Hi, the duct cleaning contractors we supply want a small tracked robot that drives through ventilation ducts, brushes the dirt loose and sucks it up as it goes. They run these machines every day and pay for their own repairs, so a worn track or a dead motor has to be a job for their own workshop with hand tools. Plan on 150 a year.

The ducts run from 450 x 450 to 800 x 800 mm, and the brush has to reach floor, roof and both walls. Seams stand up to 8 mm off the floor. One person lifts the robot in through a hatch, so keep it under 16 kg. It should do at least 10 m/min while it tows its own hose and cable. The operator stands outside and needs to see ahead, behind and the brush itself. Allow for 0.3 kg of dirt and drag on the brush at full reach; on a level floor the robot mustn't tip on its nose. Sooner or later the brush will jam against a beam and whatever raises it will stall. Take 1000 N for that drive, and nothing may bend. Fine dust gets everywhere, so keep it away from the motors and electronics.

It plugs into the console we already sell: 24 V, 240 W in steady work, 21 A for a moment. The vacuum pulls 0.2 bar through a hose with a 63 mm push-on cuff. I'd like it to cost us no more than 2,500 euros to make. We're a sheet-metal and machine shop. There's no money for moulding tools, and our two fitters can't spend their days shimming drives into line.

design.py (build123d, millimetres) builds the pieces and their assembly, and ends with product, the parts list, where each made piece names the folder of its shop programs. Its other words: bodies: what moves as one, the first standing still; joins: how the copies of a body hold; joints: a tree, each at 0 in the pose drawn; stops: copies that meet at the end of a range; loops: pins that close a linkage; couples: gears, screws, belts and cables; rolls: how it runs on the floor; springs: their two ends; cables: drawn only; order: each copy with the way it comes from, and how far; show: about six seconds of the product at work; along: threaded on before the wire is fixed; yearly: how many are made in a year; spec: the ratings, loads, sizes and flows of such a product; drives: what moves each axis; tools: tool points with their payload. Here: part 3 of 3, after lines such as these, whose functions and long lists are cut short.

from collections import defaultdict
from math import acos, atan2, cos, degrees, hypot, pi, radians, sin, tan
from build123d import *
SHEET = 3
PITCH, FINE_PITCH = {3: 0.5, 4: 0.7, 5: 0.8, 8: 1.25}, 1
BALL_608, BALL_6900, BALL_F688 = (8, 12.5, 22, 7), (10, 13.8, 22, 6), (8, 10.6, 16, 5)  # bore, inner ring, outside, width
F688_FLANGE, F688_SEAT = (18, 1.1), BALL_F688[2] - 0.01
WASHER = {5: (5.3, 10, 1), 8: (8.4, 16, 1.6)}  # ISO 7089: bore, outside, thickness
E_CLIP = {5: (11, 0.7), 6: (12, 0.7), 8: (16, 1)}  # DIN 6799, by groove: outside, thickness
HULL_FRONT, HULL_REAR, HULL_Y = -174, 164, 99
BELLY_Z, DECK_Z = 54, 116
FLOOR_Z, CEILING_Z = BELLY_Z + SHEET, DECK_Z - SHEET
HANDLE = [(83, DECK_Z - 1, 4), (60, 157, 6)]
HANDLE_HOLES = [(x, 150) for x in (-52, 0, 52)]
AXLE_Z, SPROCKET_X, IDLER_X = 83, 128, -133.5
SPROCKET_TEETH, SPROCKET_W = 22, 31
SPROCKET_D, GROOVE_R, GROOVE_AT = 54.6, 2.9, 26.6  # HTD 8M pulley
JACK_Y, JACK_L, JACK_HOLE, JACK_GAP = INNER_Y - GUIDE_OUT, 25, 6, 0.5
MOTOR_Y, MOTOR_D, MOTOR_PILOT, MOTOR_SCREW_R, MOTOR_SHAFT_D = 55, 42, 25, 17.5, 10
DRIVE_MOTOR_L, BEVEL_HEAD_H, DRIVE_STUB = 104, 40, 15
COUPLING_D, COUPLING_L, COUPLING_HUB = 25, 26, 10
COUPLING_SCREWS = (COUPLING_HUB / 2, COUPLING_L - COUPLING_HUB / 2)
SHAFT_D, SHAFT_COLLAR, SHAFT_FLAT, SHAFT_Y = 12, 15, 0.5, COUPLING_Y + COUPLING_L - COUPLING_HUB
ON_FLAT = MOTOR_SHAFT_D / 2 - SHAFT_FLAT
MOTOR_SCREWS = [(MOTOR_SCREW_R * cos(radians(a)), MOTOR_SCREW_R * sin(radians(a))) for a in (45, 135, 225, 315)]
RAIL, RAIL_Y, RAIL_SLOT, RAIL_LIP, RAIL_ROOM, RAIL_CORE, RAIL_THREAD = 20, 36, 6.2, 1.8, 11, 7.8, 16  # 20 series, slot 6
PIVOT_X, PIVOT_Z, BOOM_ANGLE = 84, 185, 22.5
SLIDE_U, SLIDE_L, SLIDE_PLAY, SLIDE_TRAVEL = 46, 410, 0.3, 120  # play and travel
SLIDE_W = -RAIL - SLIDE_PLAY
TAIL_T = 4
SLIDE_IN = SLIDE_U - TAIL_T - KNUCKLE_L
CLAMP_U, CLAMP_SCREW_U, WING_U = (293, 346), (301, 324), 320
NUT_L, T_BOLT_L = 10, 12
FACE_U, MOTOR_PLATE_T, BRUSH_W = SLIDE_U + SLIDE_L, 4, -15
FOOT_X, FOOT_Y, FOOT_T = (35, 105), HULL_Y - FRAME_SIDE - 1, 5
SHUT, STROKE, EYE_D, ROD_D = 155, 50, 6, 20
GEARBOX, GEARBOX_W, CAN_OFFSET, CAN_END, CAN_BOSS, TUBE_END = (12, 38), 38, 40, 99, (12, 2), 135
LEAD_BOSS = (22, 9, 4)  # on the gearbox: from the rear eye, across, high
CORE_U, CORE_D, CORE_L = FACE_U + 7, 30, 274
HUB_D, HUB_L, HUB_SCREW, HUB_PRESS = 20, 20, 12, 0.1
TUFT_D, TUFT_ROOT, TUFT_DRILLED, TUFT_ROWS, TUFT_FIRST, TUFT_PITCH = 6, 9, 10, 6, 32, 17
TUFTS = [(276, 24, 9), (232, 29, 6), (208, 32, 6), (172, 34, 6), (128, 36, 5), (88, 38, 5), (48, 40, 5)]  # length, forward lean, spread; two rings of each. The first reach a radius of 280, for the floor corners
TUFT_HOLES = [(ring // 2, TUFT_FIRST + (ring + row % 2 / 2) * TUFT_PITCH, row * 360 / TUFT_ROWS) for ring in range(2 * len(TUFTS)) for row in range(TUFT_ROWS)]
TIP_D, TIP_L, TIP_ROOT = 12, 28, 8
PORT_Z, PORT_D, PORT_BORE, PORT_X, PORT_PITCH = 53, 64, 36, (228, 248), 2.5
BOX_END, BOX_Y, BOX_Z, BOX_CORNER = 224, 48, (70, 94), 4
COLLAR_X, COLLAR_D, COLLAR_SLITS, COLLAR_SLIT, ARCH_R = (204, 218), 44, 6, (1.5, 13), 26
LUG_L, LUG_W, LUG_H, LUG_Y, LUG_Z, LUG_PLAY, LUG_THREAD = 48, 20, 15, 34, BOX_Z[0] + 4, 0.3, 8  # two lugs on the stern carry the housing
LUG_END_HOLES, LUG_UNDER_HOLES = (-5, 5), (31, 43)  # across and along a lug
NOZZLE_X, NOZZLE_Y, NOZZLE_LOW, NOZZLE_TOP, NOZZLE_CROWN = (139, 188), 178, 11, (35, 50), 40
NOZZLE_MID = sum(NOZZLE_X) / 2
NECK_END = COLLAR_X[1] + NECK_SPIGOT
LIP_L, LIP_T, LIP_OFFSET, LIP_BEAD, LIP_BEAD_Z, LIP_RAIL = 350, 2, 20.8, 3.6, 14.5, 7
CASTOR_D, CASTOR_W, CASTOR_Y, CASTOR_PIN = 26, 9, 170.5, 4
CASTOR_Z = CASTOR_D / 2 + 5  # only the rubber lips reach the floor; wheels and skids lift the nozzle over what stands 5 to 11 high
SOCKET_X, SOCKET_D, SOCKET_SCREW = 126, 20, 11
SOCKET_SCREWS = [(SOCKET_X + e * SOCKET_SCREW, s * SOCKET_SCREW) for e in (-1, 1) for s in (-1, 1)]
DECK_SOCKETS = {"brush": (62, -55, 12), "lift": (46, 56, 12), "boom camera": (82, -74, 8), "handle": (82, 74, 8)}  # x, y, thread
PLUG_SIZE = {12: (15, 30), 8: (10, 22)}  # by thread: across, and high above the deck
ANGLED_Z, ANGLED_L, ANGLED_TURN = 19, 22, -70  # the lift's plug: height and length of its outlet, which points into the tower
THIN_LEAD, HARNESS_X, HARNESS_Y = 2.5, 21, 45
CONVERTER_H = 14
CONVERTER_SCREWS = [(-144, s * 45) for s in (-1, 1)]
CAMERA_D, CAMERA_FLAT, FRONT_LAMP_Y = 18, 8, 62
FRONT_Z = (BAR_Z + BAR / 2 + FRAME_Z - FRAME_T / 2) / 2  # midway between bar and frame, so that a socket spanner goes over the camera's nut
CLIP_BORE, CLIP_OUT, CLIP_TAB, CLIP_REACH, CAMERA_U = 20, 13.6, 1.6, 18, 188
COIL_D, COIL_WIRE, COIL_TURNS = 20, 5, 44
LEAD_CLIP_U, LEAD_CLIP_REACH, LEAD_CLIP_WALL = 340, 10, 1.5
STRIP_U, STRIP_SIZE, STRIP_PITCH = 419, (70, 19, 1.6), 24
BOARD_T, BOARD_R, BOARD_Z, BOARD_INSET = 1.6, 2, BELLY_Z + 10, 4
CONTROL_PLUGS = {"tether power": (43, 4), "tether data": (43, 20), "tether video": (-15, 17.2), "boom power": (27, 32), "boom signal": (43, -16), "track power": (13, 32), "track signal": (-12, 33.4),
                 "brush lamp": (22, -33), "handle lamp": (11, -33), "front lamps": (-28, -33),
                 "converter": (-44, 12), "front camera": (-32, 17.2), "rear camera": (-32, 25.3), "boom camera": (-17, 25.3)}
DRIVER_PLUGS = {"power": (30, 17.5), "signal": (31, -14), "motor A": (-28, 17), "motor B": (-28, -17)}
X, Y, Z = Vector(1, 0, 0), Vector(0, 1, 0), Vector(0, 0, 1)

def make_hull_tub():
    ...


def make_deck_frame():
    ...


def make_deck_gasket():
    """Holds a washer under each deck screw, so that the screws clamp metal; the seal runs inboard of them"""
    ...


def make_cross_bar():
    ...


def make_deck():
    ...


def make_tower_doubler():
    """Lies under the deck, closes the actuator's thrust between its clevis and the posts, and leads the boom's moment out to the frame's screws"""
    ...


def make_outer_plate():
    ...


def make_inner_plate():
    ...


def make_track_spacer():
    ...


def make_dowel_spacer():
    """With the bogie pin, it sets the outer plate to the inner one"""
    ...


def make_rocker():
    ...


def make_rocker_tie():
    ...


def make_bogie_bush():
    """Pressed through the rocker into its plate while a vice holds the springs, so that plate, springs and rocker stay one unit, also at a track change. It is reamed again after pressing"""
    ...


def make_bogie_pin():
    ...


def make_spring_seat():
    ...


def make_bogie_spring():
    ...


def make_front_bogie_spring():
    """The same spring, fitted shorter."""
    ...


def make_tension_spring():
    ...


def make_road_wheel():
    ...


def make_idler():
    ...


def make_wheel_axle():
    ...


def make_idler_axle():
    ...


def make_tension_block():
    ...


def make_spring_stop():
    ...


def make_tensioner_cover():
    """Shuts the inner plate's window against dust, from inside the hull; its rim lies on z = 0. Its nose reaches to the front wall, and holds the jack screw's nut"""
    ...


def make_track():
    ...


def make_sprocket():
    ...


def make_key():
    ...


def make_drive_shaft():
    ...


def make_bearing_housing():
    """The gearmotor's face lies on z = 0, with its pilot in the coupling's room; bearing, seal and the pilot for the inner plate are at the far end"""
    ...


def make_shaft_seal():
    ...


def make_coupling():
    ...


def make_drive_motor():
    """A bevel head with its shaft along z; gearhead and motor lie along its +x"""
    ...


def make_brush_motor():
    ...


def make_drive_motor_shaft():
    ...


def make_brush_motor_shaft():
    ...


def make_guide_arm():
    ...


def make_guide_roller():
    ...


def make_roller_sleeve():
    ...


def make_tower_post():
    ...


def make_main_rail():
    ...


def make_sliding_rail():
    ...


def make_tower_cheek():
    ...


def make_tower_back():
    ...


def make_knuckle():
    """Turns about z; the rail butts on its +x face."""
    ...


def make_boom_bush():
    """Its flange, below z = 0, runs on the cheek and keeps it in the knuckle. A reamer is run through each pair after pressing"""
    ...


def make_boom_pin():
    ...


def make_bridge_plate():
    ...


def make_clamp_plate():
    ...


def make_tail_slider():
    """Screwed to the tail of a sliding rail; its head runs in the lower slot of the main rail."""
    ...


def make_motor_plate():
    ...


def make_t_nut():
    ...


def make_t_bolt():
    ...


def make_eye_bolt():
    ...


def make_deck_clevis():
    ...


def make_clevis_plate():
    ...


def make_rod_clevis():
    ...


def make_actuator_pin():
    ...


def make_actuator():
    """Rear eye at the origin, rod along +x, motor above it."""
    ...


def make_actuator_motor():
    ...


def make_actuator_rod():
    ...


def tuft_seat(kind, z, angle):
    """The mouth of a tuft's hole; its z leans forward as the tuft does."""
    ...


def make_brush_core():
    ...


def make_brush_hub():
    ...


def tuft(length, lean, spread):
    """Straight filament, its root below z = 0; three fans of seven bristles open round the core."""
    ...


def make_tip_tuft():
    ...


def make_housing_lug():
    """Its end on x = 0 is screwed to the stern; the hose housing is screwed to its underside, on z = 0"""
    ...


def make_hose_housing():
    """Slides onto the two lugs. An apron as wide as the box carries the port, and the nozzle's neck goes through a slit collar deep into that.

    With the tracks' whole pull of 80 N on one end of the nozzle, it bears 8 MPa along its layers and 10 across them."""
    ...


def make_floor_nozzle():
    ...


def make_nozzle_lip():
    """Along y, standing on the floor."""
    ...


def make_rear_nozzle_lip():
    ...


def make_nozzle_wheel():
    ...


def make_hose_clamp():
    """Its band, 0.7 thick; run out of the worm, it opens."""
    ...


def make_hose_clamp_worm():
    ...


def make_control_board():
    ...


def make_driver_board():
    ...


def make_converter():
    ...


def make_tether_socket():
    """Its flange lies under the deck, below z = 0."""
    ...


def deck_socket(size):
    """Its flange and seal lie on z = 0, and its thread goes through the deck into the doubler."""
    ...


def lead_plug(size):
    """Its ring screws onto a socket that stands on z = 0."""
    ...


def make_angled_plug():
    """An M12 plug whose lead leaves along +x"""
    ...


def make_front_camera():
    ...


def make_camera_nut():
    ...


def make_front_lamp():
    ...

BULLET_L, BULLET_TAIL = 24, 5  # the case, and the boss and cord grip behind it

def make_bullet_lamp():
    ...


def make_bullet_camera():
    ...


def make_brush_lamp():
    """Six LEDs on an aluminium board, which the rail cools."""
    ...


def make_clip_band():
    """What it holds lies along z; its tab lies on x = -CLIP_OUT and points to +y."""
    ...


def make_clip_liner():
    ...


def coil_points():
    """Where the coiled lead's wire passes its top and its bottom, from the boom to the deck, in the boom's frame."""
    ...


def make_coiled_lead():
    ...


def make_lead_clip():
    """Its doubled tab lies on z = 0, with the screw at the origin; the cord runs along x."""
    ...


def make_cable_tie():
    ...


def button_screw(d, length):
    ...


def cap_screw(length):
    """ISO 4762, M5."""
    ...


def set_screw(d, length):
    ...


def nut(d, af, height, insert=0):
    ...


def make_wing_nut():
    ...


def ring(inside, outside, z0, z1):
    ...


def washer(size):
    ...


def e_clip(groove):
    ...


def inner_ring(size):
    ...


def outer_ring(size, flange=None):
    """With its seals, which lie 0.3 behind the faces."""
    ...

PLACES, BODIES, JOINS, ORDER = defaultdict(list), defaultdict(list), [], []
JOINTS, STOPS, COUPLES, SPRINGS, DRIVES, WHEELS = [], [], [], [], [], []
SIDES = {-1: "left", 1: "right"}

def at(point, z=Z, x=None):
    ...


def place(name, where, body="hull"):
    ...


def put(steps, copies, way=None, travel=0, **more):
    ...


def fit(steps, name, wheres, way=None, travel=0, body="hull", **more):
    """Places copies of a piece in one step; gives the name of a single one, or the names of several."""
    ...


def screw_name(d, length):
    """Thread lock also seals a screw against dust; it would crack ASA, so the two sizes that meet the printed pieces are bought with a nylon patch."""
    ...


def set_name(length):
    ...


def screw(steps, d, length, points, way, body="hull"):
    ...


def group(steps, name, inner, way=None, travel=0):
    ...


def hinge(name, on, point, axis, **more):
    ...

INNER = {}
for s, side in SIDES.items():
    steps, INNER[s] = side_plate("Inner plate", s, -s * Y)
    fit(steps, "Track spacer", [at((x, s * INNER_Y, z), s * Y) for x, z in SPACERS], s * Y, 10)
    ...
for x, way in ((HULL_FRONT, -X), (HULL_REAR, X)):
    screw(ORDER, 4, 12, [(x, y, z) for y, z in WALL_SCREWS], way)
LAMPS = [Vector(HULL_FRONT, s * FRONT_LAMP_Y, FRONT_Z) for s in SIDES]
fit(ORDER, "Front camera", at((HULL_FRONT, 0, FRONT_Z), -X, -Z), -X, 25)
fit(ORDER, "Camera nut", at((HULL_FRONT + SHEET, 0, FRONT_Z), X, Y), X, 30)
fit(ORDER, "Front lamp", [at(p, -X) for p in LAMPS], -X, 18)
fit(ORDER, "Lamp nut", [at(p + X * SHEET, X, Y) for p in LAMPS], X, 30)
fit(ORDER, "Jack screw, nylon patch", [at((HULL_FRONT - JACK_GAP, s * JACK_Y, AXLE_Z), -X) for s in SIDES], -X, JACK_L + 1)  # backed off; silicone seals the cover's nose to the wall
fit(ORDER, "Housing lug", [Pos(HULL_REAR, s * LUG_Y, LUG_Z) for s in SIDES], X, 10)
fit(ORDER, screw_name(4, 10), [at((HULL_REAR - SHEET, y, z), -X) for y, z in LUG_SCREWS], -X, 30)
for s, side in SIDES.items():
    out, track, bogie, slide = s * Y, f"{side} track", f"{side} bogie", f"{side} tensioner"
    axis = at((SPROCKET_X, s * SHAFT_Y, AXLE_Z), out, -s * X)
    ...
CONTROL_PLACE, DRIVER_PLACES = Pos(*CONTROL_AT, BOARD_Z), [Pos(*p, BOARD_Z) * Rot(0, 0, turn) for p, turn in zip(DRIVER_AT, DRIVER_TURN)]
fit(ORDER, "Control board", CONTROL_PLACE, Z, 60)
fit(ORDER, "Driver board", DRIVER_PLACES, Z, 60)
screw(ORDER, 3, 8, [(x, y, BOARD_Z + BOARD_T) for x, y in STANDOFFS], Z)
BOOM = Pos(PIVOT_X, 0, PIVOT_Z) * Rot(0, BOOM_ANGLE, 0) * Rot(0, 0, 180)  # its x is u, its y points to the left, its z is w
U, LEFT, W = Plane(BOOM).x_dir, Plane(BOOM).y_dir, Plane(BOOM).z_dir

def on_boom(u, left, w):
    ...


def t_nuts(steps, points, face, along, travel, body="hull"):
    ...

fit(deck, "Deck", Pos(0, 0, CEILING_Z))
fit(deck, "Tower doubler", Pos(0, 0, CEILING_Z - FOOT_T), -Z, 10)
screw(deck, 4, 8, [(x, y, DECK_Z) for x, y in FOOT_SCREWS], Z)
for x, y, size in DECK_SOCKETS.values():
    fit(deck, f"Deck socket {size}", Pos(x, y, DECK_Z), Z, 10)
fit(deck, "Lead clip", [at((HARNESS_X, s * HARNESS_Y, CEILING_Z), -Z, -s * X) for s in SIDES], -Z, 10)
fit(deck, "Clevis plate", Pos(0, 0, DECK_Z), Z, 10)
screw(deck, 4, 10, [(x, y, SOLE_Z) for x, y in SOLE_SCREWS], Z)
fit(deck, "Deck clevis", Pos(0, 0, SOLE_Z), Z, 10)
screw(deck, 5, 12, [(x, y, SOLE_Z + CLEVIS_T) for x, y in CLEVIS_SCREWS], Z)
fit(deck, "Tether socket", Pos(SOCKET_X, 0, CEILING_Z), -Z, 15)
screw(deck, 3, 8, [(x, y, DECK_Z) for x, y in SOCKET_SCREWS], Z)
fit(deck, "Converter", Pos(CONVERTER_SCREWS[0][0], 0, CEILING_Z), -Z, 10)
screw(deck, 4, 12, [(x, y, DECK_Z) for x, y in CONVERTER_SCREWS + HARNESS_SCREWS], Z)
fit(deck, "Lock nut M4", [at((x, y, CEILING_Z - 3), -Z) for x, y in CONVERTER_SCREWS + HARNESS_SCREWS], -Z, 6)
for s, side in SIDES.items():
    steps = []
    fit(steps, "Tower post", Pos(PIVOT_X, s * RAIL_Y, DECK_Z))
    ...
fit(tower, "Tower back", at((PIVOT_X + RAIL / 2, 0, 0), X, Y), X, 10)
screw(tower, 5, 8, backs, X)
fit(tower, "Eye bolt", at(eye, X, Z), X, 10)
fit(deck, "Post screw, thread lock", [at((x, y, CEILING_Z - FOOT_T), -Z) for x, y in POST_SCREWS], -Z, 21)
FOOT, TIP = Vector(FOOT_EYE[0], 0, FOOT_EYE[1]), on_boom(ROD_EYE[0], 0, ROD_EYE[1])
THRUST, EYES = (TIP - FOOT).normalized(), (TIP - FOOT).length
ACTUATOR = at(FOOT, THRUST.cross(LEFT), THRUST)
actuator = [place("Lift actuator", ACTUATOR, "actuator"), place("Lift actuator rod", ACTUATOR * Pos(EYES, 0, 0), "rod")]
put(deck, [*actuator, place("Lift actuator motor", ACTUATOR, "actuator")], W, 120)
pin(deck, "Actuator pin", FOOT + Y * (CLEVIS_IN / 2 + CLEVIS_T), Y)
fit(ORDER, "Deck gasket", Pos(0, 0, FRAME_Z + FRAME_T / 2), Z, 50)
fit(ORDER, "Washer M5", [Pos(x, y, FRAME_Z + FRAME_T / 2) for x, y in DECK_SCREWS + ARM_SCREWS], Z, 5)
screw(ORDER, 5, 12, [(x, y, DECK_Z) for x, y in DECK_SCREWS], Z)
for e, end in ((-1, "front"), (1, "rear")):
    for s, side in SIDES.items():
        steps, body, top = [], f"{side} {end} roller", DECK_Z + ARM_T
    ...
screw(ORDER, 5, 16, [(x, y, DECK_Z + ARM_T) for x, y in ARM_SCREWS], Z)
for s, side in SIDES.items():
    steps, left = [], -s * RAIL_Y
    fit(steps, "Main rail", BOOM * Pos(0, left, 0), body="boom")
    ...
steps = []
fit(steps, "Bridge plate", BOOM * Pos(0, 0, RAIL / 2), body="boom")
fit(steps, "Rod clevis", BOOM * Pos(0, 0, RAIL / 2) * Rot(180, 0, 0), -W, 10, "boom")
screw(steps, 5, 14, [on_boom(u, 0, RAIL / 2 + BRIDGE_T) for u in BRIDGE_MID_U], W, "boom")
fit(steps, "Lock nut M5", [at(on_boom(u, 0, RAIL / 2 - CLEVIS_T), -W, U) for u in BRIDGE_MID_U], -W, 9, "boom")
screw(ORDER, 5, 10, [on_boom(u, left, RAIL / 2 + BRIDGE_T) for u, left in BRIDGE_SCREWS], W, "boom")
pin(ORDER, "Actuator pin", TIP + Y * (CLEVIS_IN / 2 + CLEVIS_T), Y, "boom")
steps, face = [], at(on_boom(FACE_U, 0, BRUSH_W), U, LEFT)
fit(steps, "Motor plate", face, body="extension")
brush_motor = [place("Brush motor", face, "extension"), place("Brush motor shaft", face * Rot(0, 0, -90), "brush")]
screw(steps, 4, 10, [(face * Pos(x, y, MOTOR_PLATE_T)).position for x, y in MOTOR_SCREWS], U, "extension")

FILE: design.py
for s in SIDES:
    left, flank = -s * RAIL_Y, -s * (RAIL_Y + RAIL / 2)
    fit(steps, "Sliding rail", BOOM * Pos(SLIDE_U, left, SLIDE_W), s * Y, 30, "extension")
    screw(steps, 5, 14, [on_boom(FACE_U + MOTOR_PLATE_T, left, SLIDE_W)], U, "extension")
    if s > 0:
        holes = [on_boom(STRIP_U + e * STRIP_PITCH / 2, flank, SLIDE_W) for e in (-1, 1)]
        t_nuts(steps, holes, Y, -U, SLIDE_L, "extension")
        fit(steps, "Brush lamp", at(on_boom(STRIP_U, flank, SLIDE_W), Y, U), Y, 5, "extension")
        fit(steps, "Washer M5", [at(p + Y * STRIP_SIZE[2], Y) for p in holes], Y, 5, "extension")
        screw(steps, 5, 8, [p + Y * (STRIP_SIZE[2] + WASHER[5][2]) for p in holes], Y, "extension")
    else:
        hole = on_boom(LEAD_CLIP_U, left, SLIDE_W - RAIL / 2)
        t_nuts(steps, [hole], -W, -U, SLIDE_L, "extension")
        fit(steps, "Lead clip", at(hole, -W, U), -W, 5, "extension")
        screw(steps, 5, 8, [hole - W * 2 * LEAD_CLIP_WALL], -W, "extension")
    fit(steps, "T-bolt", at(on_boom(WING_U, flank, SLIDE_W), s * Y, U), -U, WING_U - SLIDE_U + 10, "boom")
    stop_u = WING_U - NUT_L - (SLIDE_TRAVEL - SLIDE_IN)  # this nut meets the T-bolt when the boom is drawn right out
    STOP_NUT, = t_nuts(steps, [on_boom(stop_u, flank, SLIDE_W)], s * Y, -U, stop_u - SLIDE_U + 10, "extension")
    fit(steps, set_name(5), at(on_boom(stop_u, left - s * (RAIL_CORE / 2 + 5), SLIDE_W), s * Y), s * Y, 8, "extension")
    fit(steps, "Tail slider", at(on_boom(SLIDE_U - TAIL_T, left, SLIDE_W), U, LEFT), -U, 10, "extension")
    screw(steps, 5, 14, [on_boom(SLIDE_U - TAIL_T, left, SLIDE_W)], -U, "extension")
group(ORDER, "sliding boom", steps, U, 320)
for s in SIDES:
    flank = -s * (RAIL_Y + RAIL / 2)
    fit(ORDER, "Clamp plate", at(on_boom(0, flank + (s < 0) * SHEET, 0), -LEFT, U), s * Y, 15, "boom")
    screw(ORDER, 5, 8, [on_boom(u, flank - s * SHEET, 0) for u in CLAMP_SCREW_U], s * Y, "boom")
    fit(ORDER, "Wing nut", at(on_boom(WING_U, flank - s * SHEET, SLIDE_W), s * Y, X), s * Y, 12, f"{SIDES[s]} wing nut")
    JOINTS.append({"name": f"{SIDES[s]} wing nut", "type": "screw", "on": "boom", "moves": f"{SIDES[s]} wing nut", "at": list(on_boom(WING_U, flank, SLIDE_W)), "axis": [0, s, 0],
                   "pitch": PITCH[5], "range": [0, 360 * (T_BOLT_L - SHEET + 0.2) / PITCH[5]], "comes_out": True})


def clipped(name, hole, way, tab, look, body):
    """A lamp or camera in a rubber-lined clip, screwed at hole to a face that looks toward way."""
    steps, centre = [], hole - tab * CLIP_REACH + way * CLIP_OUT
    where = at(centre, way.cross(tab), way)
    held = fit(steps, name, at(centre, look), body=body)
    clip = [place("Clip band", where, body), place("Clip liner", where, body)]
    put(steps, clip, look, BULLET_L)
    JOINS.append([clip[1], held, "clamp"])
    group(ORDER, held.lower(), steps, way, 10)
    return centre - look * (BULLET_L / 2 + BULLET_TAIL)


hole = on_boom(CAMERA_U, RAIL_Y + RAIL / 2, 0)
fit(ORDER, "Washer M5", at(hole, LEFT), LEFT, 5, "boom")
CAMERA_TAIL = clipped("Bullet camera", hole + LEFT * WASHER[5][2], LEFT, W, U, "boom")  # it watches the brush at every lift
screw(ORDER, 5, 8, [hole + LEFT * (WASHER[5][2] + CLIP_TAB)], LEFT, "boom")
HANDLE_TAILS = []
for name, (x, z), look in (("Bullet lamp", HANDLE_HOLES[0], -X), ("Bullet camera", HANDLE_HOLES[2], X)):
    hole = Vector(x, HULL_Y, z)
    HANDLE_TAILS.append(clipped(name, hole, -Y, -Z, look, "hull"))
    screw(ORDER, 5, 12, [hole + Y * SHEET], Y)
    fit(ORDER, "Lock nut M5", at(hole - Y * CLIP_TAB, -Y, X), -Y, 9)
JOINS.append([fit(ORDER, "Cable tie", at((HANDLE_HOLES[1][0], HULL_Y - THIN_LEAD, HANDLE[1][1]), X, Y), in_place="tied"), INNER[1]["plate"], "tie"])

COIL_TOP, COIL_FOOT = [on_boom(*p) for p in coil_points()[::2 * COIL_TURNS]]
SPRINGS.append({"copy": fit(ORDER, "Coiled lead", BOOM, body="boom", in_place="threaded"), "from": ["boom", list(COIL_FOOT)], "to": ["extension", list(COIL_TOP)]})
LIFT_PLUG = Pos(*DECK_SOCKETS["lift"][:2], DECK_Z) * Rot(0, 0, ANGLED_TURN)
fit(ORDER, "Angled plug", LIFT_PLUG, Z, 8)  # on the open deck, with 20 of room round its ring
for name, (x, y, size) in DECK_SOCKETS.items():
    if name != "lift":
        fit(ORDER, f"Lead plug {size}", Pos(x, y, DECK_Z), Z, 8)

# ---------------------------------------------------------------- brush
steps, CORE = [], at(on_boom(CORE_U, 0, BRUSH_W), U, -W)
core = fit(steps, "Brush core", CORE, body="brush")
JOINS.append([fit(steps, "Brush hub", CORE, -U, HUB_L + 2, "brush"), core, "press"])
for row in range(TUFT_ROWS):
    for kind, z, angle in TUFT_HOLES[row::TUFT_ROWS][::-1]:
        JOINS.append([fit(steps, f"Bristle tuft {TUFTS[kind][0]}", CORE * tuft_seat(kind, z, angle), body="brush", in_place="threaded"), core, "press"])
JOINS.append([fit(steps, "Tip tuft", CORE * Pos(0, 0, CORE_L), U, 10, "brush"), core, "press"])
group(ORDER, "brush", steps, U, 30)
fit(ORDER, "Brush screw, nylon patch", CORE * at((0, ON_FLAT + 10, HUB_SCREW), Y), LEFT, 14, "brush")  # it also pins the core to the hub

# ---------------------------------------------------------------- floor nozzle and hose housing
# They come off as one, by four screws from below. Once on the lugs, the neck cannot leave the port: the elbow meets the stern after 2.
steps = []
hose_housing = fit(steps, "Hose housing", Location())
floor_tool = [place("Floor nozzle", Location()), *[place(lip, Pos(NOZZLE_MID + e * LIP_OFFSET, 0, 0)) for e, lip in ((-1, "Nozzle lip"), (1, "Rear nozzle lip"))]]
for s, side in SIDES.items():
    body, centre = f"{side} nozzle wheel", Vector(NOZZLE_MID, s * CASTOR_Y, CASTOR_Z)
    floor_tool.append(place("Nozzle wheel", at(centre, Y), body))
    hinge(body, "hull", centre, -Y)
put(steps, floor_tool, -X, NECK_END - HULL_REAR)
band = at((COLLAR_X[0], 0, PORT_Z), X, Y)
hose_clamp = fit(steps, "Hose clamp", band, in_place="opened")
fit(steps, "Hose clamp worm", band, -Z, 10)
group(ORDER, "suction", steps, X, LUG_L + 5)
screw(ORDER, 4, 10, [(HULL_REAR + x, s * LUG_Y, BOX_Z[0]) for s in SIDES for x in LUG_UNDER_HOLES], -Z)
JOINS += [[hose_clamp, hose_housing, "clamp"], [hose_housing, floor_tool[0], "clamp"]]  # the band draws the slit collar onto the neck


def lift_angles(eyes):
    """How far the boom and the actuator have turned when the actuator's eyes are that far apart."""
    pivot = Vector(PIVOT_X, 0, PIVOT_Z)
    base, arm = (FOOT - pivot).length, (TIP - pivot).length
    boom, case = [[degrees(acos((base ** 2 + near ** 2 - far ** 2) / (2 * base * near))) for near, far in pair] for pair in (((arm, eyes), (arm, EYES)), ((EYES, arm), (eyes, arm)))]
    return boom[0] - boom[1], case[0] - case[1]


BOOM_RANGE, ACTUATOR_RANGE = zip(lift_angles(SHUT), lift_angles(SHUT + STROKE))
hinge("boom", "hull", (PIVOT_X, 0, PIVOT_Z), Y, range=BOOM_RANGE)  # 2 to 50 degrees above the floor; below 10 the longest bristles bend on it
hinge("actuator", "hull", FOOT, Y, range=ACTUATOR_RANGE)
JOINTS += [{"name": "lift", "type": "slide", "on": "actuator", "moves": "rod", "at": list(TIP), "axis": list(THRUST), "range": [SHUT - EYES, SHUT + STROKE - EYES]},
           {"name": "extension", "type": "slide", "on": "boom", "moves": "extension", "at": list(on_boom(WING_U, 0, SLIDE_W)), "axis": list(U),
            "range": [-SLIDE_IN, SLIDE_TRAVEL - SLIDE_IN], "holds_by": ["Clamp plate-1", "Sliding rail-1"], "after": {"left wing nut": 180, "right wing nut": 180}}]
hinge("brush", "extension", CORE.position, U)
STOPS += [{"joint": "extension", "at": -SLIDE_IN, "between": ["Tail slider-1", "Knuckle-1"]}, {"joint": "extension", "at": SLIDE_TRAVEL - SLIDE_IN, "between": [STOP_NUT, "T-bolt-2"]}]
DRIVES += [{"joint": "lift", "by": actuator, "rated": 1000, "peak": 1200, "speed": 12, "brake": True},  # no brake is fitted: its lead screw locks itself
           {"joint": "brush", "by": brush_motor, "rated": 1.5, "peak": 3, "speed": 2400}]  # 400 rpm


# ================================================================ leads
def lead(d, *corners, finish="black rubber"):
    """A lead through corners, each a point on the hull or (body, point), bent at 3.3 diameters."""
    corners = [c if isinstance(c, tuple) and len(c) == 2 else ("hull", c) for c in corners]
    points = [Vector(p) for _, p in corners]
    ways = [(b - a).normalized() for a, b in zip(points, points[1:])]
    through = [[corners[0][0], list(points[0]), list(ways[0])]]
    for (body, _), point, come, go in zip(corners[1:], points[1:], ways, ways[1:]):
        back = 3.3 * d * tan(radians(come.get_angle(go)) / 2)
        through += [[body, list(point - come * back), list(come)], [body, list(point + go * back), list(go)]]
    return {"d": d, "finish": finish, "through": through + [[corners[-1][0], list(points[-1]), list(ways[-1])]]}


def plug(board, offset):
    return (board * Pos(*offset, BOARD_T)).position


def drop(point, height):
    """The corners that bring a lead down into a plug."""
    return Vector(point.X, point.Y, height), point


def carried(body, *points):
    return [(body, on_boom(*p)) for p in points]


def into_plug(name, height):
    """The corners that bring an outside lead down into its plug on the deck."""
    x, y, size = DECK_SOCKETS[name]
    return drop(Vector(x, y, DECK_Z + PLUG_SIZE[size][1]), height)


def from_socket(name, lane):
    """The corners that take a socket's thin lead through the inner (-1) or outer (1) half of its clip under the deck, and on past the drive motor."""
    x, y, _ = DECK_SOCKETS[name]
    across = (HARNESS_Y + LEAD_CLIP_REACH + lane * THIN_LEAD / 2) * (1 if y > 0 else -1)
    return (x, y, SOCKET_TAIL), (x, y, 92), (HARNESS_X + 8, across, HIGH_LANE), (5 * lane, across, HIGH_LANE)


def from_tether(x, y, height):
    """The corners that take a lead from a pin of the tether socket forward, between the drive motors."""
    return (SOCKET_X + x, y, CEILING_Z - 14), (SOCKET_X + x, y, height), (HARNESS_X, y, height)


def link(start, end, height):
    return *drop(start, height)[::-1], *drop(end, height)


SOCKET_TAIL, HIGH_LANE = CEILING_Z - FOOT_T, CEILING_Z - LEAD_CLIP_WALL - COIL_WIRE / 2
CONTROL = {name: plug(CONTROL_PLACE, p) for name, p in CONTROL_PLUGS.items()}
TRACK_DRIVER, BOOM_DRIVER = [{name: plug(board, p) for name, p in DRIVER_PLUGS.items()} for board in DRIVER_PLACES]
MOTOR_TAILS = {s: Vector(SPROCKET_X - MOTOR_D / 2 - DRIVE_MOTOR_L, s * (MOTOR_Y - MOTOR_D / 2), AXLE_Z + 10) for s in SIDES}
CLIP_EYE = (LEAD_CLIP_U + 12, RAIL_Y - LEAD_CLIP_REACH, SLIDE_W - RAIL / 2 - LEAD_CLIP_WALL - COIL_WIRE / 2)
STRIP_END = (STRIP_U - STRIP_SIZE[0] / 2, -RAIL_Y - RAIL / 2 - STRIP_SIZE[2], SLIDE_W)

# Supply rails
#   24 V, 10 A rated, from the console's 21 A supply through three pairs of the tether socket's pins; 8 A in steady work, 19 A for the moment in which all motors start.
#     The console's key switch cuts it, and with it all drives. Control board: 15 A fuse, reverse-polarity MOSFET, surge diode; it feeds both driver boards (a 10 A fuse on each),
#     and the lamps and the converter (1.5 A fuse).
#   12 V, 0.65 A, isolated, from the converter through the control board to the three cameras and their LED rings. Each video line has a return of its own in the tether, which no motor current shares.
#     Each driver board makes its own 12 V for its gates, and 5 V for its shunt amplifiers.
#   5 V, 30 mA, 60 while sending, from the control board's regulator, for the controller, its RS-485 link and the accelerometer's 3.3 V; a lost link drops the bridges' enable line.
# Loads
#   Left and right track motor, 1.5 A, 3.5 A peak: track driver, bridges A and B. Lift actuator, 2.5 A, and brush motor, 4 A, 7.5 A peak: boom driver, bridges A and B, on two socket pins a pole.
#   A comparator chops each bridge at 3.5 A, the brush's at 7.5 A (its 1.1 ohm winding would draw 22 A), and the controller switches off a bridge that stays there.
#   Speeds are ramped over half a second, so no running motor is shorted. The actuator's limit switches are inside it.
#   Lasting overload: the controller averages the square of each track and brush motor's current (the shunt's reading over the duty) with a lag of 60 s. At 1.05 times the rated current
#     it stops that motor and tells the console, until the average is down to 0.7. From cold, the brush runs 73 s at 5 A and 23 s at 7.4 A; its mean copper loss stays under 20 W.
#   Low roof: the boom needs 230 N of the actuator, 260 drawn right out with a fouled brush, and the robot starts to tip at 305 N or more. Once the lift runs, the controller stops it and backs it off at 0.92 A, 275 N,
#     or, whatever the screw's friction, when the control board's accelerometer finds the hull pitched forward by 0.5 degrees since the lift began.
#   Four lamps, 0.13 A each: the control board's low-side switch; the brush lamp's pair runs in the coiled cord.
# Every outside lead ends in a keyed plug on the deck; the rear camera and the handle's lamp share one. Motor leads inside the hull are flat twins of 1 mm2.
# Each lead that comes from the deck has a loop of 120 over the boards, ahead of its clip and away from the couplings, so that the deck can be lifted; it is left out
CABLES = [
    lead(5, *from_tether(3, -4.5, 78), (-6, -4.5, 100), *drop(CONTROL["tether power"], 100), finish="red plastic"),
    lead(3, *from_tether(5, 3, 71), (-4, -1, 88), *drop(CONTROL["tether data"], 88), finish="grey plastic"),
    lead(4, *from_tether(-4, 2, 85), (-10, 2, 104), *drop(CONTROL["tether video"], 104), finish="grey plastic"),
    lead(5, *link(BOOM_DRIVER["power"], CONTROL["boom power"], 98), finish="red plastic"),
    lead(4, *link(BOOM_DRIVER["signal"], CONTROL["boom signal"], 88), finish="grey plastic"),
    lead(4, *link(TRACK_DRIVER["power"], CONTROL["track power"], 98), finish="red plastic"),
    lead(4, *link(TRACK_DRIVER["signal"], CONTROL["track signal"], 88), finish="grey plastic"),
    lead(THIN_LEAD, MOTOR_TAILS[-1], MOTOR_TAILS[-1] - X * 12, *drop(TRACK_DRIVER["motor A"], MOTOR_TAILS[-1].Z)),
    lead(THIN_LEAD, MOTOR_TAILS[1], MOTOR_TAILS[1] - X * 12, *drop(TRACK_DRIVER["motor B"], MOTOR_TAILS[1].Z)),
    lead(5, *[("actuator", (ACTUATOR * Pos(LEAD_BOSS[0], 0, CAN_OFFSET + GEARBOX_W / 2 + LEAD_BOSS[2] + out)).position) for out in (0, 16)], (PIVOT_X + 19, 4, PIVOT_Z + 14),
         (PIVOT_X + 1, 17, DECK_Z + ANGLED_Z), *[(LIFT_PLUG * Pos(ANGLED_L + out, 0, ANGLED_Z)).position for out in (19.5, 0)], finish="white plastic"),
    lead(THIN_LEAD, *[(*DECK_SOCKETS["lift"][:2], z) for z in (SOCKET_TAIL, 99)], (-2, 54, 99), *drop(BOOM_DRIVER["motor A"], 99)),
    lead(COIL_WIRE, ("boom", COIL_FOOT), *into_plug("brush", 166)),
    lead(COIL_WIRE, ("boom", COIL_TOP), *carried("extension", CLIP_EYE, (372, 24, -53), (392, 9, -34))),
    lead(THIN_LEAD, ("boom", COIL_TOP), *carried("extension", CLIP_EYE, (358, 0, -58), (366, -50, -56), (366, -50, SLIDE_W), STRIP_END)),
    lead(THIN_LEAD, *from_socket("brush", -1), *drop(BOOM_DRIVER["motor B"], HIGH_LANE)),
    lead(THIN_LEAD, *from_socket("brush", -1), *drop(CONTROL["brush lamp"], 102)),
    lead(THIN_LEAD, ("boom", CAMERA_TAIL), ("boom", CAMERA_TAIL - U * 15), *carried("boom", (146, 67, -54), (110, 74, -70)), (10, -80, 140), *into_plug("boom camera", 150)),
    lead(THIN_LEAD, *from_socket("boom camera", 1), *drop(CONTROL["boom camera"], HIGH_LANE)),
    lead(THIN_LEAD, HANDLE_TAILS[0], HANDLE_TAILS[0] + X * 7, *[(e * 7, HULL_Y - THIN_LEAD / 2, HANDLE[1][1] - 2) for e in (-1, 1)], *into_plug("handle", 148)),
    lead(THIN_LEAD, *from_socket("handle", -1), *drop(CONTROL["handle lamp"], HIGH_LANE)),
    lead(THIN_LEAD, HANDLE_TAILS[1], HANDLE_TAILS[1] - X * 10, (27, 66, 158), *into_plug("handle", 150)),
    lead(THIN_LEAD, *from_socket("handle", 1), *drop(CONTROL["rear camera"], HIGH_LANE)),
    lead(THIN_LEAD, LAMPS[0] + X * 16, LAMPS[0] + X * 28, *drop(CONTROL["front lamps"], FRONT_Z)),
    lead(THIN_LEAD, LAMPS[1] + X * 16, LAMPS[1] + X * 46, *drop(CONTROL["front lamps"], FRONT_Z - 4)),
    lead(3, (HULL_FRONT + 22, 0, FRONT_Z), (HULL_FRONT + 36, 0, FRONT_Z), *drop(CONTROL["front camera"], FRONT_Z)),
    lead(4, (CONVERTER_SCREWS[0][0] + 14, CONTROL["converter"].Y, CEILING_Z - CONVERTER_H / 2), *drop(CONTROL["converter"], CEILING_Z - CONVERTER_H / 2), finish="grey plastic"),
]


def copies(name, piece):
    return [where * piece for where in PLACES[name]]


BUTTON_SCREWS = [(3, 8), (3, 10), (3, 20), (4, 8), (4, 10), (4, 12), (4, 40), (5, 8), (5, 10), (5, 12), (5, 14), (5, 16), (5, 20), (8, 16)]

if __name__ == "__main__":
    assembly = Compound(children=[
        *copies("Hull tub", make_hull_tub()),  # Hull tub
        *copies("Deck", make_deck()),  # Deck
        *copies("Deck frame", make_deck_frame()),  # Deck frame
        *copies("Deck gasket", make_deck_gasket()),  # Deck gasket
        *copies("Cross bar", make_cross_bar()),  # Cross bar
        *copies("Tower doubler", make_tower_doubler()),  # Tower doubler
        *copies("Outer plate", make_outer_plate()),  # Outer plate
        *copies("Inner plate", make_inner_plate()),  # Inner plate
        *copies("Track spacer", make_track_spacer()),  # Track spacer
        *copies("Dowel spacer", make_dowel_spacer()),  # Dowel spacer
        *copies("Rocker", make_rocker()),  # Rocker
        *copies("Rocker tie", make_rocker_tie()),  # Rocker tie
        *copies("Bogie bush", make_bogie_bush()),  # Bogie bush
        *copies("Bogie pin", make_bogie_pin()),  # Bogie pin
        *copies("Spring seat", make_spring_seat()),  # Spring seat
        *copies("Bogie spring", make_bogie_spring()),  # Bogie spring
        *copies("Front bogie spring", make_front_bogie_spring()),  # Front bogie spring
        *copies("Road wheel", make_road_wheel()),  # Road wheel
        *copies("Wheel axle", make_wheel_axle()),  # Wheel axle
        *copies("Idler", make_idler()),  # Idler
        *copies("Idler axle", make_idler_axle()),  # Idler axle
        *copies("Tension block", make_tension_block()),  # Tension block
        *copies("Tension spring", make_tension_spring()),  # Tension spring
        *copies("Spring stop", make_spring_stop()),  # Spring stop
        *copies("Tensioner cover", make_tensioner_cover()),  # Tensioner cover
        *copies("Sprocket", make_sprocket()),  # Sprocket
        *copies("Key", make_key()),  # Key
        *copies("Drive shaft", make_drive_shaft()),  # Drive shaft
        *copies("Bearing housing", make_bearing_housing()),  # Bearing housing
        *copies("Guide arm", make_guide_arm()),  # Guide arm
        *copies("Guide roller", make_guide_roller()),  # Guide roller
        *copies("Roller sleeve", make_roller_sleeve()),  # Roller sleeve
        *copies("Tower post", make_tower_post()),  # Tower post
        *copies("Tower cheek", make_tower_cheek()),  # Tower cheek
        *copies("Tower back", make_tower_back()),  # Tower back
        *copies("Knuckle", make_knuckle()),  # Knuckle
        *copies("Boom bush", make_boom_bush()),  # Boom bush
        *copies("Boom pin", make_boom_pin()),  # Boom pin
        *copies("Main rail", make_main_rail()),  # Main rail
        *copies("Sliding rail", make_sliding_rail()),  # Sliding rail
        *copies("Bridge plate", make_bridge_plate()),  # Bridge plate
        *copies("Clamp plate", make_clamp_plate()),  # Clamp plate
        *copies("Tail slider", make_tail_slider()),  # Tail slider
        *copies("Motor plate", make_motor_plate()),  # Motor plate
        *copies("Deck clevis", make_deck_clevis()),  # Deck clevis
        *copies("Clevis plate", make_clevis_plate()),  # Clevis plate
        *copies("Rod clevis", make_rod_clevis()),  # Rod clevis
        *copies("Actuator pin", make_actuator_pin()),  # Actuator pin
        *copies("Brush core", make_brush_core()),  # Brush core
        *copies("Brush hub", make_brush_hub()),  # Brush hub
        *copies("Hose housing", make_hose_housing()),  # Hose housing
        *copies("Housing lug", make_housing_lug()),  # Housing lug
        *copies("Floor nozzle", make_floor_nozzle()),  # Floor nozzle
        *copies("Nozzle lip", make_nozzle_lip()),  # Nozzle lip
        *copies("Rear nozzle lip", make_rear_nozzle_lip()),  # Rear nozzle lip
        *copies("Nozzle wheel", make_nozzle_wheel()),  # Nozzle wheel
        *copies("Control board", make_control_board()),  # Control board
        *copies("Driver board", make_driver_board()),  # Driver board
        *copies("Track", make_track()),  # Track
        *copies("Coupling", make_coupling()),  # Coupling
        *copies("Drive motor", make_drive_motor()),  # Drive motor
        *copies("Drive motor shaft", make_drive_motor_shaft()),  # Drive motor shaft
        *copies("Brush motor", make_brush_motor()),  # Brush motor
        *copies("Brush motor shaft", make_brush_motor_shaft()),  # Brush motor shaft
        *copies("Lift actuator", make_actuator()),  # Lift actuator
        *copies("Lift actuator motor", make_actuator_motor()),  # Lift actuator motor
        *copies("Lift actuator rod", make_actuator_rod()),  # Lift actuator rod
        *copies("Shaft seal", make_shaft_seal()),  # Shaft seal
        *copies("Tip tuft", make_tip_tuft()),  # Tip tuft
        *copies("Coiled lead", make_coiled_lead()),  # Coiled lead
        *copies("Tether socket", make_tether_socket()),  # Tether socket
        *copies("Converter", make_converter()),  # Converter
        *copies("Front camera", make_front_camera()),  # Front camera
        *copies("Camera nut", make_camera_nut()),  # Camera nut
        *copies("Bullet camera", make_bullet_camera()),  # Bullet camera
        *copies("Front lamp", make_front_lamp()),  # Front lamp
        *copies("Bullet lamp", make_bullet_lamp()),  # Bullet lamp
        *copies("Brush lamp", make_brush_lamp()),  # Brush lamp
        *copies("Clip band", make_clip_band()),  # Clip band
        *copies("Clip liner", make_clip_liner()),  # Clip liner
        *copies("Hose clamp", make_hose_clamp()),  # Hose clamp
        *copies("Hose clamp worm", make_hose_clamp_worm()),  # Hose clamp worm
        *copies("T-nut", make_t_nut()),  # T-nut
        *copies("T-bolt", make_t_bolt()),  # T-bolt
        *copies("Eye bolt", make_eye_bolt()),  # Eye bolt
        *copies("Deck socket 12", deck_socket(12)),  # Deck socket 12
        *copies("Deck socket 8", deck_socket(8)),  # Deck socket 8
        *copies("Lead plug 12", lead_plug(12)),  # Lead plug 12
        *copies("Lead plug 8", lead_plug(8)),  # Lead plug 8
        *copies("Angled plug", make_angled_plug()),  # Angled plug
        *copies("Cable tie", make_cable_tie()),  # Cable tie
        *copies("Lead clip", make_lead_clip()),  # Lead clip
        *copies("Guide screw", cap_screw(55)),  # Guide screw
        *copies("Post screw, thread lock", button_screw(5, 20)),  # Post screw, thread lock
        *copies("Spring sleeve", ring(5.3, 8, 0, 20)),  # Spring sleeve
        *copies("Standoff", ring(3, 4.2, 0, 10)),  # Standoff
        *copies("Wing nut", make_wing_nut()),  # Wing nut
        *copies("Lock nut M5", nut(5, 8, 4.7, 1.5)),  # Lock nut M5
        *copies("Lock nut M4", nut(4, 7, 3.2, 1.8)),  # Lock nut M4
        *copies("Nut M5", nut(5, 8, 4.7)),  # Nut M5
        *copies("Lamp nut", nut(10, 16, 5)),  # Lamp nut
        *copies("Washer M5", washer(5)),  # Washer M5
        *copies("Washer M8", washer(8)),  # Washer M8
        *copies("Bearing 608 inner ring", inner_ring(BALL_608)),  # Bearing 608 inner ring
        *copies("Bearing 608 outer ring", outer_ring(BALL_608)),  # Bearing 608 outer ring
        *copies("Bearing 6900 inner ring", inner_ring(BALL_6900)),  # Bearing 6900 inner ring
        *copies("Bearing 6900 outer ring", outer_ring(BALL_6900)),  # Bearing 6900 outer ring
        *copies("Bearing F688 inner ring", inner_ring(BALL_F688)),  # Bearing F688 inner ring
        *copies("Bearing F688 outer ring", outer_ring(BALL_F688, F688_FLANGE)),  # Bearing F688 outer ring
        *copies("Bristle tuft 276", tuft(*TUFTS[0])),  # Bristle tuft 276
        *copies("Bristle tuft 232", tuft(*TUFTS[1])),  # Bristle tuft 232
        *copies("Bristle tuft 208", tuft(*TUFTS[2])),  # Bristle tuft 208
        *copies("Bristle tuft 172", tuft(*TUFTS[3])),  # Bristle tuft 172
        *copies("Bristle tuft 128", tuft(*TUFTS[4])),  # Bristle tuft 128
        *copies("Bristle tuft 88", tuft(*TUFTS[5])),  # Bristle tuft 88
        *copies("Bristle tuft 48", tuft(*TUFTS[6])),  # Bristle tuft 48
        *copies("E-clip 5", e_clip(5)),  # E-clip 5
        *copies("E-clip 6", e_clip(6)),  # E-clip 6
        *copies("E-clip 8", e_clip(8)),  # E-clip 8
        *copies("Set screw M5x5, thread lock", set_screw(5, 5)),  # Set screw M5x5, thread lock
        *copies("Set screw M5x8, thread lock", set_screw(5, 8)),  # Set screw M5x8, thread lock
        *copies("Brush screw, nylon patch", set_screw(5, 10)),  # Brush screw, nylon patch
        *copies("Jack screw, nylon patch", set_screw(5, JACK_L)),  # Jack screw, nylon patch
        *copies("Button screw M3x8, thread lock", button_screw(3, 8)),  # Button screw M3x8, thread lock
        *copies("Button screw M3x10, thread lock", button_screw(3, 10)),  # Button screw M3x10, thread lock
        *copies("Button screw M3x20, nylon patch", button_screw(3, 20)),  # Button screw M3x20, nylon patch
        *copies("Button screw M4x8, thread lock", button_screw(4, 8)),  # Button screw M4x8, thread lock
        *copies("Button screw M4x10, nylon patch", button_screw(4, 10)),  # Button screw M4x10, nylon patch
        *copies("Button screw M4x12, thread lock", button_screw(4, 12)),  # Button screw M4x12, thread lock
        *copies("Button screw M4x40, thread lock", button_screw(4, 40)),  # Button screw M4x40, thread lock
        *copies("Button screw M5x8, thread lock", button_screw(5, 8)),  # Button screw M5x8, thread lock
        *copies("Button screw M5x10, thread lock", button_screw(5, 10)),  # Button screw M5x10, thread lock
        *copies("Button screw M5x12, thread lock", button_screw(5, 12)),  # Button screw M5x12, thread lock
        *copies("Button screw M5x14, thread lock", button_screw(5, 14)),  # Button screw M5x14, thread lock
        *copies("Button screw M5x16, thread lock", button_screw(5, 16)),  # Button screw M5x16, thread lock
        *copies("Button screw M5x20, thread lock", button_screw(5, 20)),  # Button screw M5x20, thread lock
        *copies("Button screw M8x16, thread lock", button_screw(8, 16)),  # Button screw M8x16, thread lock
    ])


def made(folder, material, finish, **more):
    return {"folder": folder, "material": material, "finish": finish, **more}


def bought(name, finish, material, grams, **more):
    return {"bought": name, "finish": finish, "material": material, "grams": grams, **more}


def thread(d, start, end, male=False, pitch=None):
    return {"male": male, "d": d, "pitch": pitch or PITCH[d], "from": list(start), "to": list(end)}


STAINLESS, TURNED, SHEET_ALU, BAR_ALU, PROFILE, ACETAL = "stainless steel 304", "stainless steel 303", "aluminium 5052-H32", "aluminium 6061-T6", "aluminium 6063-T6", "acetal (POM)"
BRUSHED, PAINTED, BLACK, WHITE = "stainless steel", "black paint", "black anodised", "white plastic"
DRIVE_MOTOR = "right-angle DC gear motor 42 mm, brushed 24 V 35 W, 71:1, 65 rpm, 3 N m, with EMI suppression"  # planetary, 680 g, with a 1:1 bevel head of 220 g
BRUSH_MOTOR = "DC gear motor 42 mm, brushed 24 V 90 W, 19.2:1, 400 rpm, 1.5 N m, with EMI suppression, IP65 with shaft seal"  # planetary
LIFT_ACTUATOR = "linear actuator 24 V 60 W, 1000 N, 50 mm stroke, 12 mm/s, self-locking lead screw, two limit switches, IP65 with rod seal"
FLOOR_TOOL = "vacuum cleaner floor tool 360 mm, 38 mm neck, on two wheels, with slide-in rubber lips"
P_CLIP, HOSE_CLAMP = "rubber-lined P-clip 20 x 12", "worm-drive hose clamp 32 to 50, 12 wide"
CONNECTORS = {12: ("6 pins of 5 A", "chrome", 7, 11), 8: ("5 pins of 3 A", "black plastic", 4, 5)}  # contacts, finish of the plug, grams of socket and plug
FACE_THREADS = [thread(4, (x, y, 0), (x, y, -8)) for x, y in MOTOR_SCREWS]

product = {
    "name": "Tracked duct cleaning robot",
    "yearly": 150,
    "pieces": {
        "Hull tub": made("hull_tub", SHEET_ALU, PAINTED),
        "Deck": made("deck", SHEET_ALU, PAINTED),
        "Deck frame": made("deck_frame", BAR_ALU, "aluminium"),
        "Deck gasket": made("deck_gasket", "foam", "black foam"),
        "Cross bar": made("cross_bar", BAR_ALU, "aluminium"),
        "Tower doubler": made("tower_doubler", STAINLESS, BRUSHED),
        "Outer plate": made("outer_plate", STAINLESS, BRUSHED),
        "Inner plate": made("inner_plate", STAINLESS, BRUSHED),
        "Track spacer": made("track_spacer", BAR_ALU, "aluminium"),
        "Dowel spacer": made("dowel_spacer", BAR_ALU, "aluminium"),
        "Rocker": made("rocker", STAINLESS, BRUSHED),
        "Rocker tie": made("rocker_tie", BAR_ALU, "aluminium"),
        "Bogie bush": made("bogie_bush", "phosphor bronze", "bronze"),
        "Bogie pin": made("bogie_pin", TURNED, BRUSHED),
        "Spring seat": made("spring_seat", STAINLESS, BRUSHED),
        "Bogie spring": made("bogie_spring", "spring steel", "blackened steel"),
        "Front bogie spring": made("front_bogie_spring", "spring steel", "blackened steel"),
        "Road wheel": made("road_wheel", ACETAL, WHITE),
        "Wheel axle": made("wheel_axle", TURNED, BRUSHED),
        "Idler": made("idler", ACETAL, WHITE),
        "Idler axle": made("idler_axle", TURNED, BRUSHED),
        "Tension block": made("tension_block", BAR_ALU, BLACK),
        "Tension spring": made("tension_spring", "spring steel", "#27458f paint"),
        "Spring stop": made("spring_stop", STAINLESS, BRUSHED),
        "Tensioner cover": made("tensioner_cover", "ASA", "black plastic"),
        "Drive shaft": made("drive_shaft", TURNED, BRUSHED),
        "Bearing housing": made("bearing_housing", BAR_ALU, "aluminium"),
        "Guide arm": made("guide_arm", BAR_ALU, BLACK),
        "Guide roller": made("guide_roller", ACETAL, WHITE),
        "Roller sleeve": made("roller_sleeve", TURNED, BRUSHED),
        "Tower post": made("tower_post", PROFILE, BLACK),
        "Tower cheek": made("tower_cheek", SHEET_ALU, BLACK),
        "Tower back": made("tower_back", BAR_ALU, BLACK),
        "Knuckle": made("knuckle", BAR_ALU, BLACK),
        "Boom bush": made("boom_bush", "phosphor bronze", "bronze"),
        "Boom pin": made("boom_pin", TURNED, BRUSHED),
        "Main rail": made("main_rail", PROFILE, BLACK),
        "Sliding rail": made("sliding_rail", PROFILE, BLACK),
        "Bridge plate": made("bridge_plate", BAR_ALU, BLACK),
        "Clamp plate": made("clamp_plate", SHEET_ALU, BLACK),
        "Tail slider": made("tail_slider", ACETAL, "black plastic"),
        "Motor plate": made("motor_plate", BAR_ALU, BLACK),
        "Deck clevis": made("deck_clevis", STAINLESS, BRUSHED),
        "Clevis plate": made("clevis_plate", STAINLESS, BRUSHED),
        "Rod clevis": made("rod_clevis", STAINLESS, BRUSHED),
        "Actuator pin": made("actuator_pin", TURNED, BRUSHED),
        "Brush core": made("brush_core", "PP", WHITE),
        "Brush hub": made("brush_hub", TURNED, BRUSHED),
        "Hose housing": made("hose_housing", "ASA", "black plastic"),
        "Housing lug": made("housing_lug", BAR_ALU, "aluminium"),
        "Control board": made("control_board", "FR4", "green"),
        "Driver board": made("driver_board", "FR4", "green"),
        "Track": bought("double-sided timing belt HTD D8M-744, 30 wide, with a 6 mm guide groove ground inside", "black rubber", "rubber", 140),
        "Sprocket": bought("flanged timing pulley HTD 8M, 22 teeth, for a belt of 30, bore 12 H7 with keyway", "aluminium", BAR_ALU, 185, threads=[thread(5, (0, GROOVE_AT - GROOVE_R, 0), (0, SHAFT_D / 2, 0))]),
        "Key": bought("parallel key DIN 6885 A 4 x 4 x 20", BRUSHED, STAINLESS, 2.4),
        "Coupling": bought("jaw coupling 25 x 26, bores 10, 9 N m", "aluminium", BAR_ALU, 28, threads=[thread(5, (0, COUPLING_D / 2, z), (0, MOTOR_SHAFT_D / 2, z)) for z in COUPLING_SCREWS]),
        "Floor nozzle": bought(FLOOR_TOOL, "black plastic", "ABS", 180),
        "Nozzle lip": bought(FLOOR_TOOL, "black rubber", "rubber EPDM", 14),
        "Rear nozzle lip": bought(FLOOR_TOOL, "black rubber", "rubber EPDM", 15),
        "Nozzle wheel": bought(FLOOR_TOOL, "black plastic", ACETAL, 7),
        "Drive motor": bought(DRIVE_MOTOR, "aluminium", "steel", 900, threads=FACE_THREADS),
        "Drive motor shaft": bought(DRIVE_MOTOR, "steel", "steel", 25),
        "Brush motor": bought(BRUSH_MOTOR, "aluminium", "steel", 825, threads=FACE_THREADS),  # the most it may weigh
        "Brush motor shaft": bought(BRUSH_MOTOR, "steel", "steel", 25),
        "Lift actuator": bought(LIFT_ACTUATOR, "#6b6d6e paint", "aluminium", 480),
        "Lift actuator motor": bought(LIFT_ACTUATOR, "zinc steel", "steel", 220),
        "Lift actuator rod": bought(LIFT_ACTUATOR, "aluminium", "aluminium", 80),
        "Shaft seal": bought("rotary shaft seal 12 x 22 x 5", "black rubber", "rubber NBR", 2),
        **{f"Bearing {size} {part} ring": {"bought": f"BEARING {size}"} for size in ("608", "6900") for part in ("inner", "outer")},
        **{f"Bearing F688 {part} ring": bought("flanged ball bearing F688-2RS, 8 x 16 x 5", "steel", "steel", grams) for part, grams in (("inner", 1.5), ("outer", 3))},
        **{f"Bristle tuft {length}": bought(f"nylon 6 bristle tuft, stapled, {length} long", "black plastic", "nylon bristle", round(length / 42, 1), flexible=True) for length, _, _ in TUFTS},
        "Tip tuft": bought(f"nylon 6 bristle tuft, stapled, {TIP_L} long", "black plastic", "nylon bristle", 2, flexible=True),
        "Coiled lead": bought("coiled cord 2 x 1 + 2 x 0.14 mm2, PUR, 220 closed", "black rubber", "rubber", 85, flexible=True),
        "Tether socket": bought("flanged circular socket 20 mm, 14 pins of 5 A, with flange gasket, IP67", "chrome", "brass", 35, threads=[thread(3, (x - SOCKET_X, y, 0), (x - SOCKET_X, y, -4)) for x, y in SOCKET_SCREWS]),
        "Converter": bought("potted isolated DC-DC converter 24 V to 12 V, 1.25 A", "black plastic", "aluminium", 60),
        "Front camera": bought("1080p camera with LED ring, 12 V 2.5 W, flatted M18 x 1 barrel", "black plastic", "aluminium", 25, threads=[thread(CAMERA_D, (0, 0, 0), (0, 0, -22), True, 1)]),
        "Camera nut": bought("panel nut M18 x 1", "steel", "brass", 5, threads=[thread(CAMERA_D, (0, 0, 0), (0, 0, 4), pitch=1)]),
        "Bullet camera": bought("1080p bullet camera with LED ring, 12 V 2.5 W, 20 mm", "black plastic", "aluminium", 20),
        "Front lamp": bought("LED lamp 24 V 3 W, M10 stem", "black plastic", "aluminium", 10, threads=[thread(10, (0, 0, 0), (0, 0, -16), True, 1.5)]),
        "Bullet lamp": bought("LED bullet lamp 24 V 3 W, 20 mm", "black plastic", "aluminium", 18),
        "Brush lamp": bought("LED light module 24 V 3 W, 70 x 19, lacquered", "#c9d6e2 paint", "aluminium", 8),
        "Clip band": bought(P_CLIP, BRUSHED, STAINLESS, 9),
        "Clip liner": bought(P_CLIP, "black rubber", "rubber EPDM", 3),
        "Hose clamp": bought(HOSE_CLAMP, BRUSHED, STAINLESS, 10, flexible=True),
        "Hose clamp worm": bought(HOSE_CLAMP, BRUSHED, STAINLESS, 12),
        "T-nut": bought("T-slot nut M5 with spring ball, 20 series, slot 6", "zinc steel", "steel", 2.2, threads=[thread(5, (0, 0, -1), (0, 0, -5.4))]),
        "T-bolt": bought("T-slot bolt M5 x 12, 20 series, slot 6", "zinc steel", "steel", 4.5, threads=[thread(5, (0, 0, 2), (0, 0, T_BOLT_L), True)]),
        "Eye bolt": bought("eye bolt M5 x 8", BRUSHED, STAINLESS, 11, threads=[thread(5, (0, 0, 0), (0, 0, -8), True)]),
        **{f"Deck socket {size}": bought(f"keyed circular socket M{size} x 1, {pins}, with flange seal, IP67", "chrome", "brass", grams,
                                         threads=[thread(size, (0, 0, a), (0, 0, b), True, FINE_PITCH) for a, b in ((0, -SHEET - FOOT_T), (2, 8))]) for size, (pins, _, grams, _) in CONNECTORS.items()},
        **{f"Lead plug {size}": bought(f"keyed circular plug M{size} x 1, {pins}, with cord grip, IP67", finish, "brass", grams,
                                       threads=[thread(size, (0, 0, 3), (0, 0, 8), pitch=FINE_PITCH)]) for size, (pins, finish, _, grams) in CONNECTORS.items()},
        "Angled plug": bought(f"keyed circular plug M12 x 1, angled, {CONNECTORS[12][0]}, with cord grip, IP67", "black plastic", "brass", 13, threads=[thread(12, (0, 0, 3), (0, 0, 8), pitch=FINE_PITCH)]),
        "Cable tie": bought("nylon cable tie 2.5 x 100", "black plastic", "PA6", 0.3, flexible=True),
        "Lead clip": bought("nylon P-clip 5 x 10, for M5", "black plastic", "PA6", 1),
        "Spring sleeve": bought("nylon spacer 5.3 x 8 x 20", "black plastic", "PA6", 0.7),
        "Guide screw": {"bought": "ISO4762 M5x55", "finish": BRUSHED},  # threaded to the head
        "Post screw, thread lock": {"bought": "ISO7380 M5x20"},  # class 10.9
        "Standoff": {"bought": "STANDOFF M3x10"},
        "Wing nut": {"bought": "DIN315 M5"},
        "Lock nut M5": {"bought": "ISO7040 M5"},
        "Lock nut M4": {"bought": "ISO10511 M4"},
        "Nut M5": {"bought": "ISO4032 M5"},
        "Lamp nut": {"bought": "ISO4035 M10"},
        **{f"Washer M{size}": {"bought": f"ISO7089 M{size}"} for size in WASHER},
        **{f"E-clip {groove}": {"bought": f"DIN6799 {groove}"} for groove in E_CLIP},
        **{set_name(length): {"bought": f"ISO4026 M5x{length}"} for length in (5, 8)},
        "Brush screw, nylon patch": {"bought": "ISO4026 M5x10"},
        "Jack screw, nylon patch": {"bought": f"ISO4026 M5x{JACK_L}"},
        **{screw_name(d, length): {"bought": f"ISO7380 M{d}x{length}", "finish": BRUSHED} for d, length in BUTTON_SCREWS},
    },
    "bodies": dict(BODIES),
    "joins": JOINS,
    "joints": sorted(JOINTS, key=lambda joint: joint["on"] != "hull"),
    "stops": STOPS,

    "loops": [{"between": ["rod", "boom"], "at": list(TIP), "axis": [0, 1, 0]}],
    "couples": COUPLES,
    "springs": SPRINGS,
    "drives": DRIVES,
    "tools": [{"on": "Brush core-1", "at": list(on_boom(CORE_U + CORE_L / 2, 0, BRUSH_W)), "payload_kg": 0.3}],  # an estimate of the dirt and drag on the brush, over its own weight
    "rolls": {"along": [-1, 0, 0], "wheels": WHEELS},
    "cables": CABLES,
    "order": ORDER,
    "show": [{"move": {"roll": 1.5 * SPROCKET_TEETH * 8, "left track": 540, "right track": 540, "brush": 1080}, "seconds": 1.5, "steady": True},
             {"move": {"lift": SHUT + STROKE - EYES, "brush": 2520}, "seconds": 2, "steady": True},
             {"move": {"left wing nut": 180, "right wing nut": 180}, "seconds": 0.3}, {"move": {"extension": 90}, "seconds": 0.8}, {"move": {"left wing nut": 0, "right wing nut": 0}, "seconds": 0.3},
             {"move": {"lift": SHUT + 8 - EYES, "brush": 3960}, "seconds": 2, "steady": True}],
    "spec": {"grams": 12600, "volts": 24, "watts": 240,
             "flows": [{"of": "air", "bar": 0.2, "in": [NOZZLE_MID, 0, NOZZLE_LOW + 3], "out": [PORT_X[1] - 2, 0, PORT_Z], "bore": 25}],  # the 0.2 bar is suction
             "loads": [{"joint": "lift", "newtons": 1000}]},  # the actuator stalled against a blocked boom
}
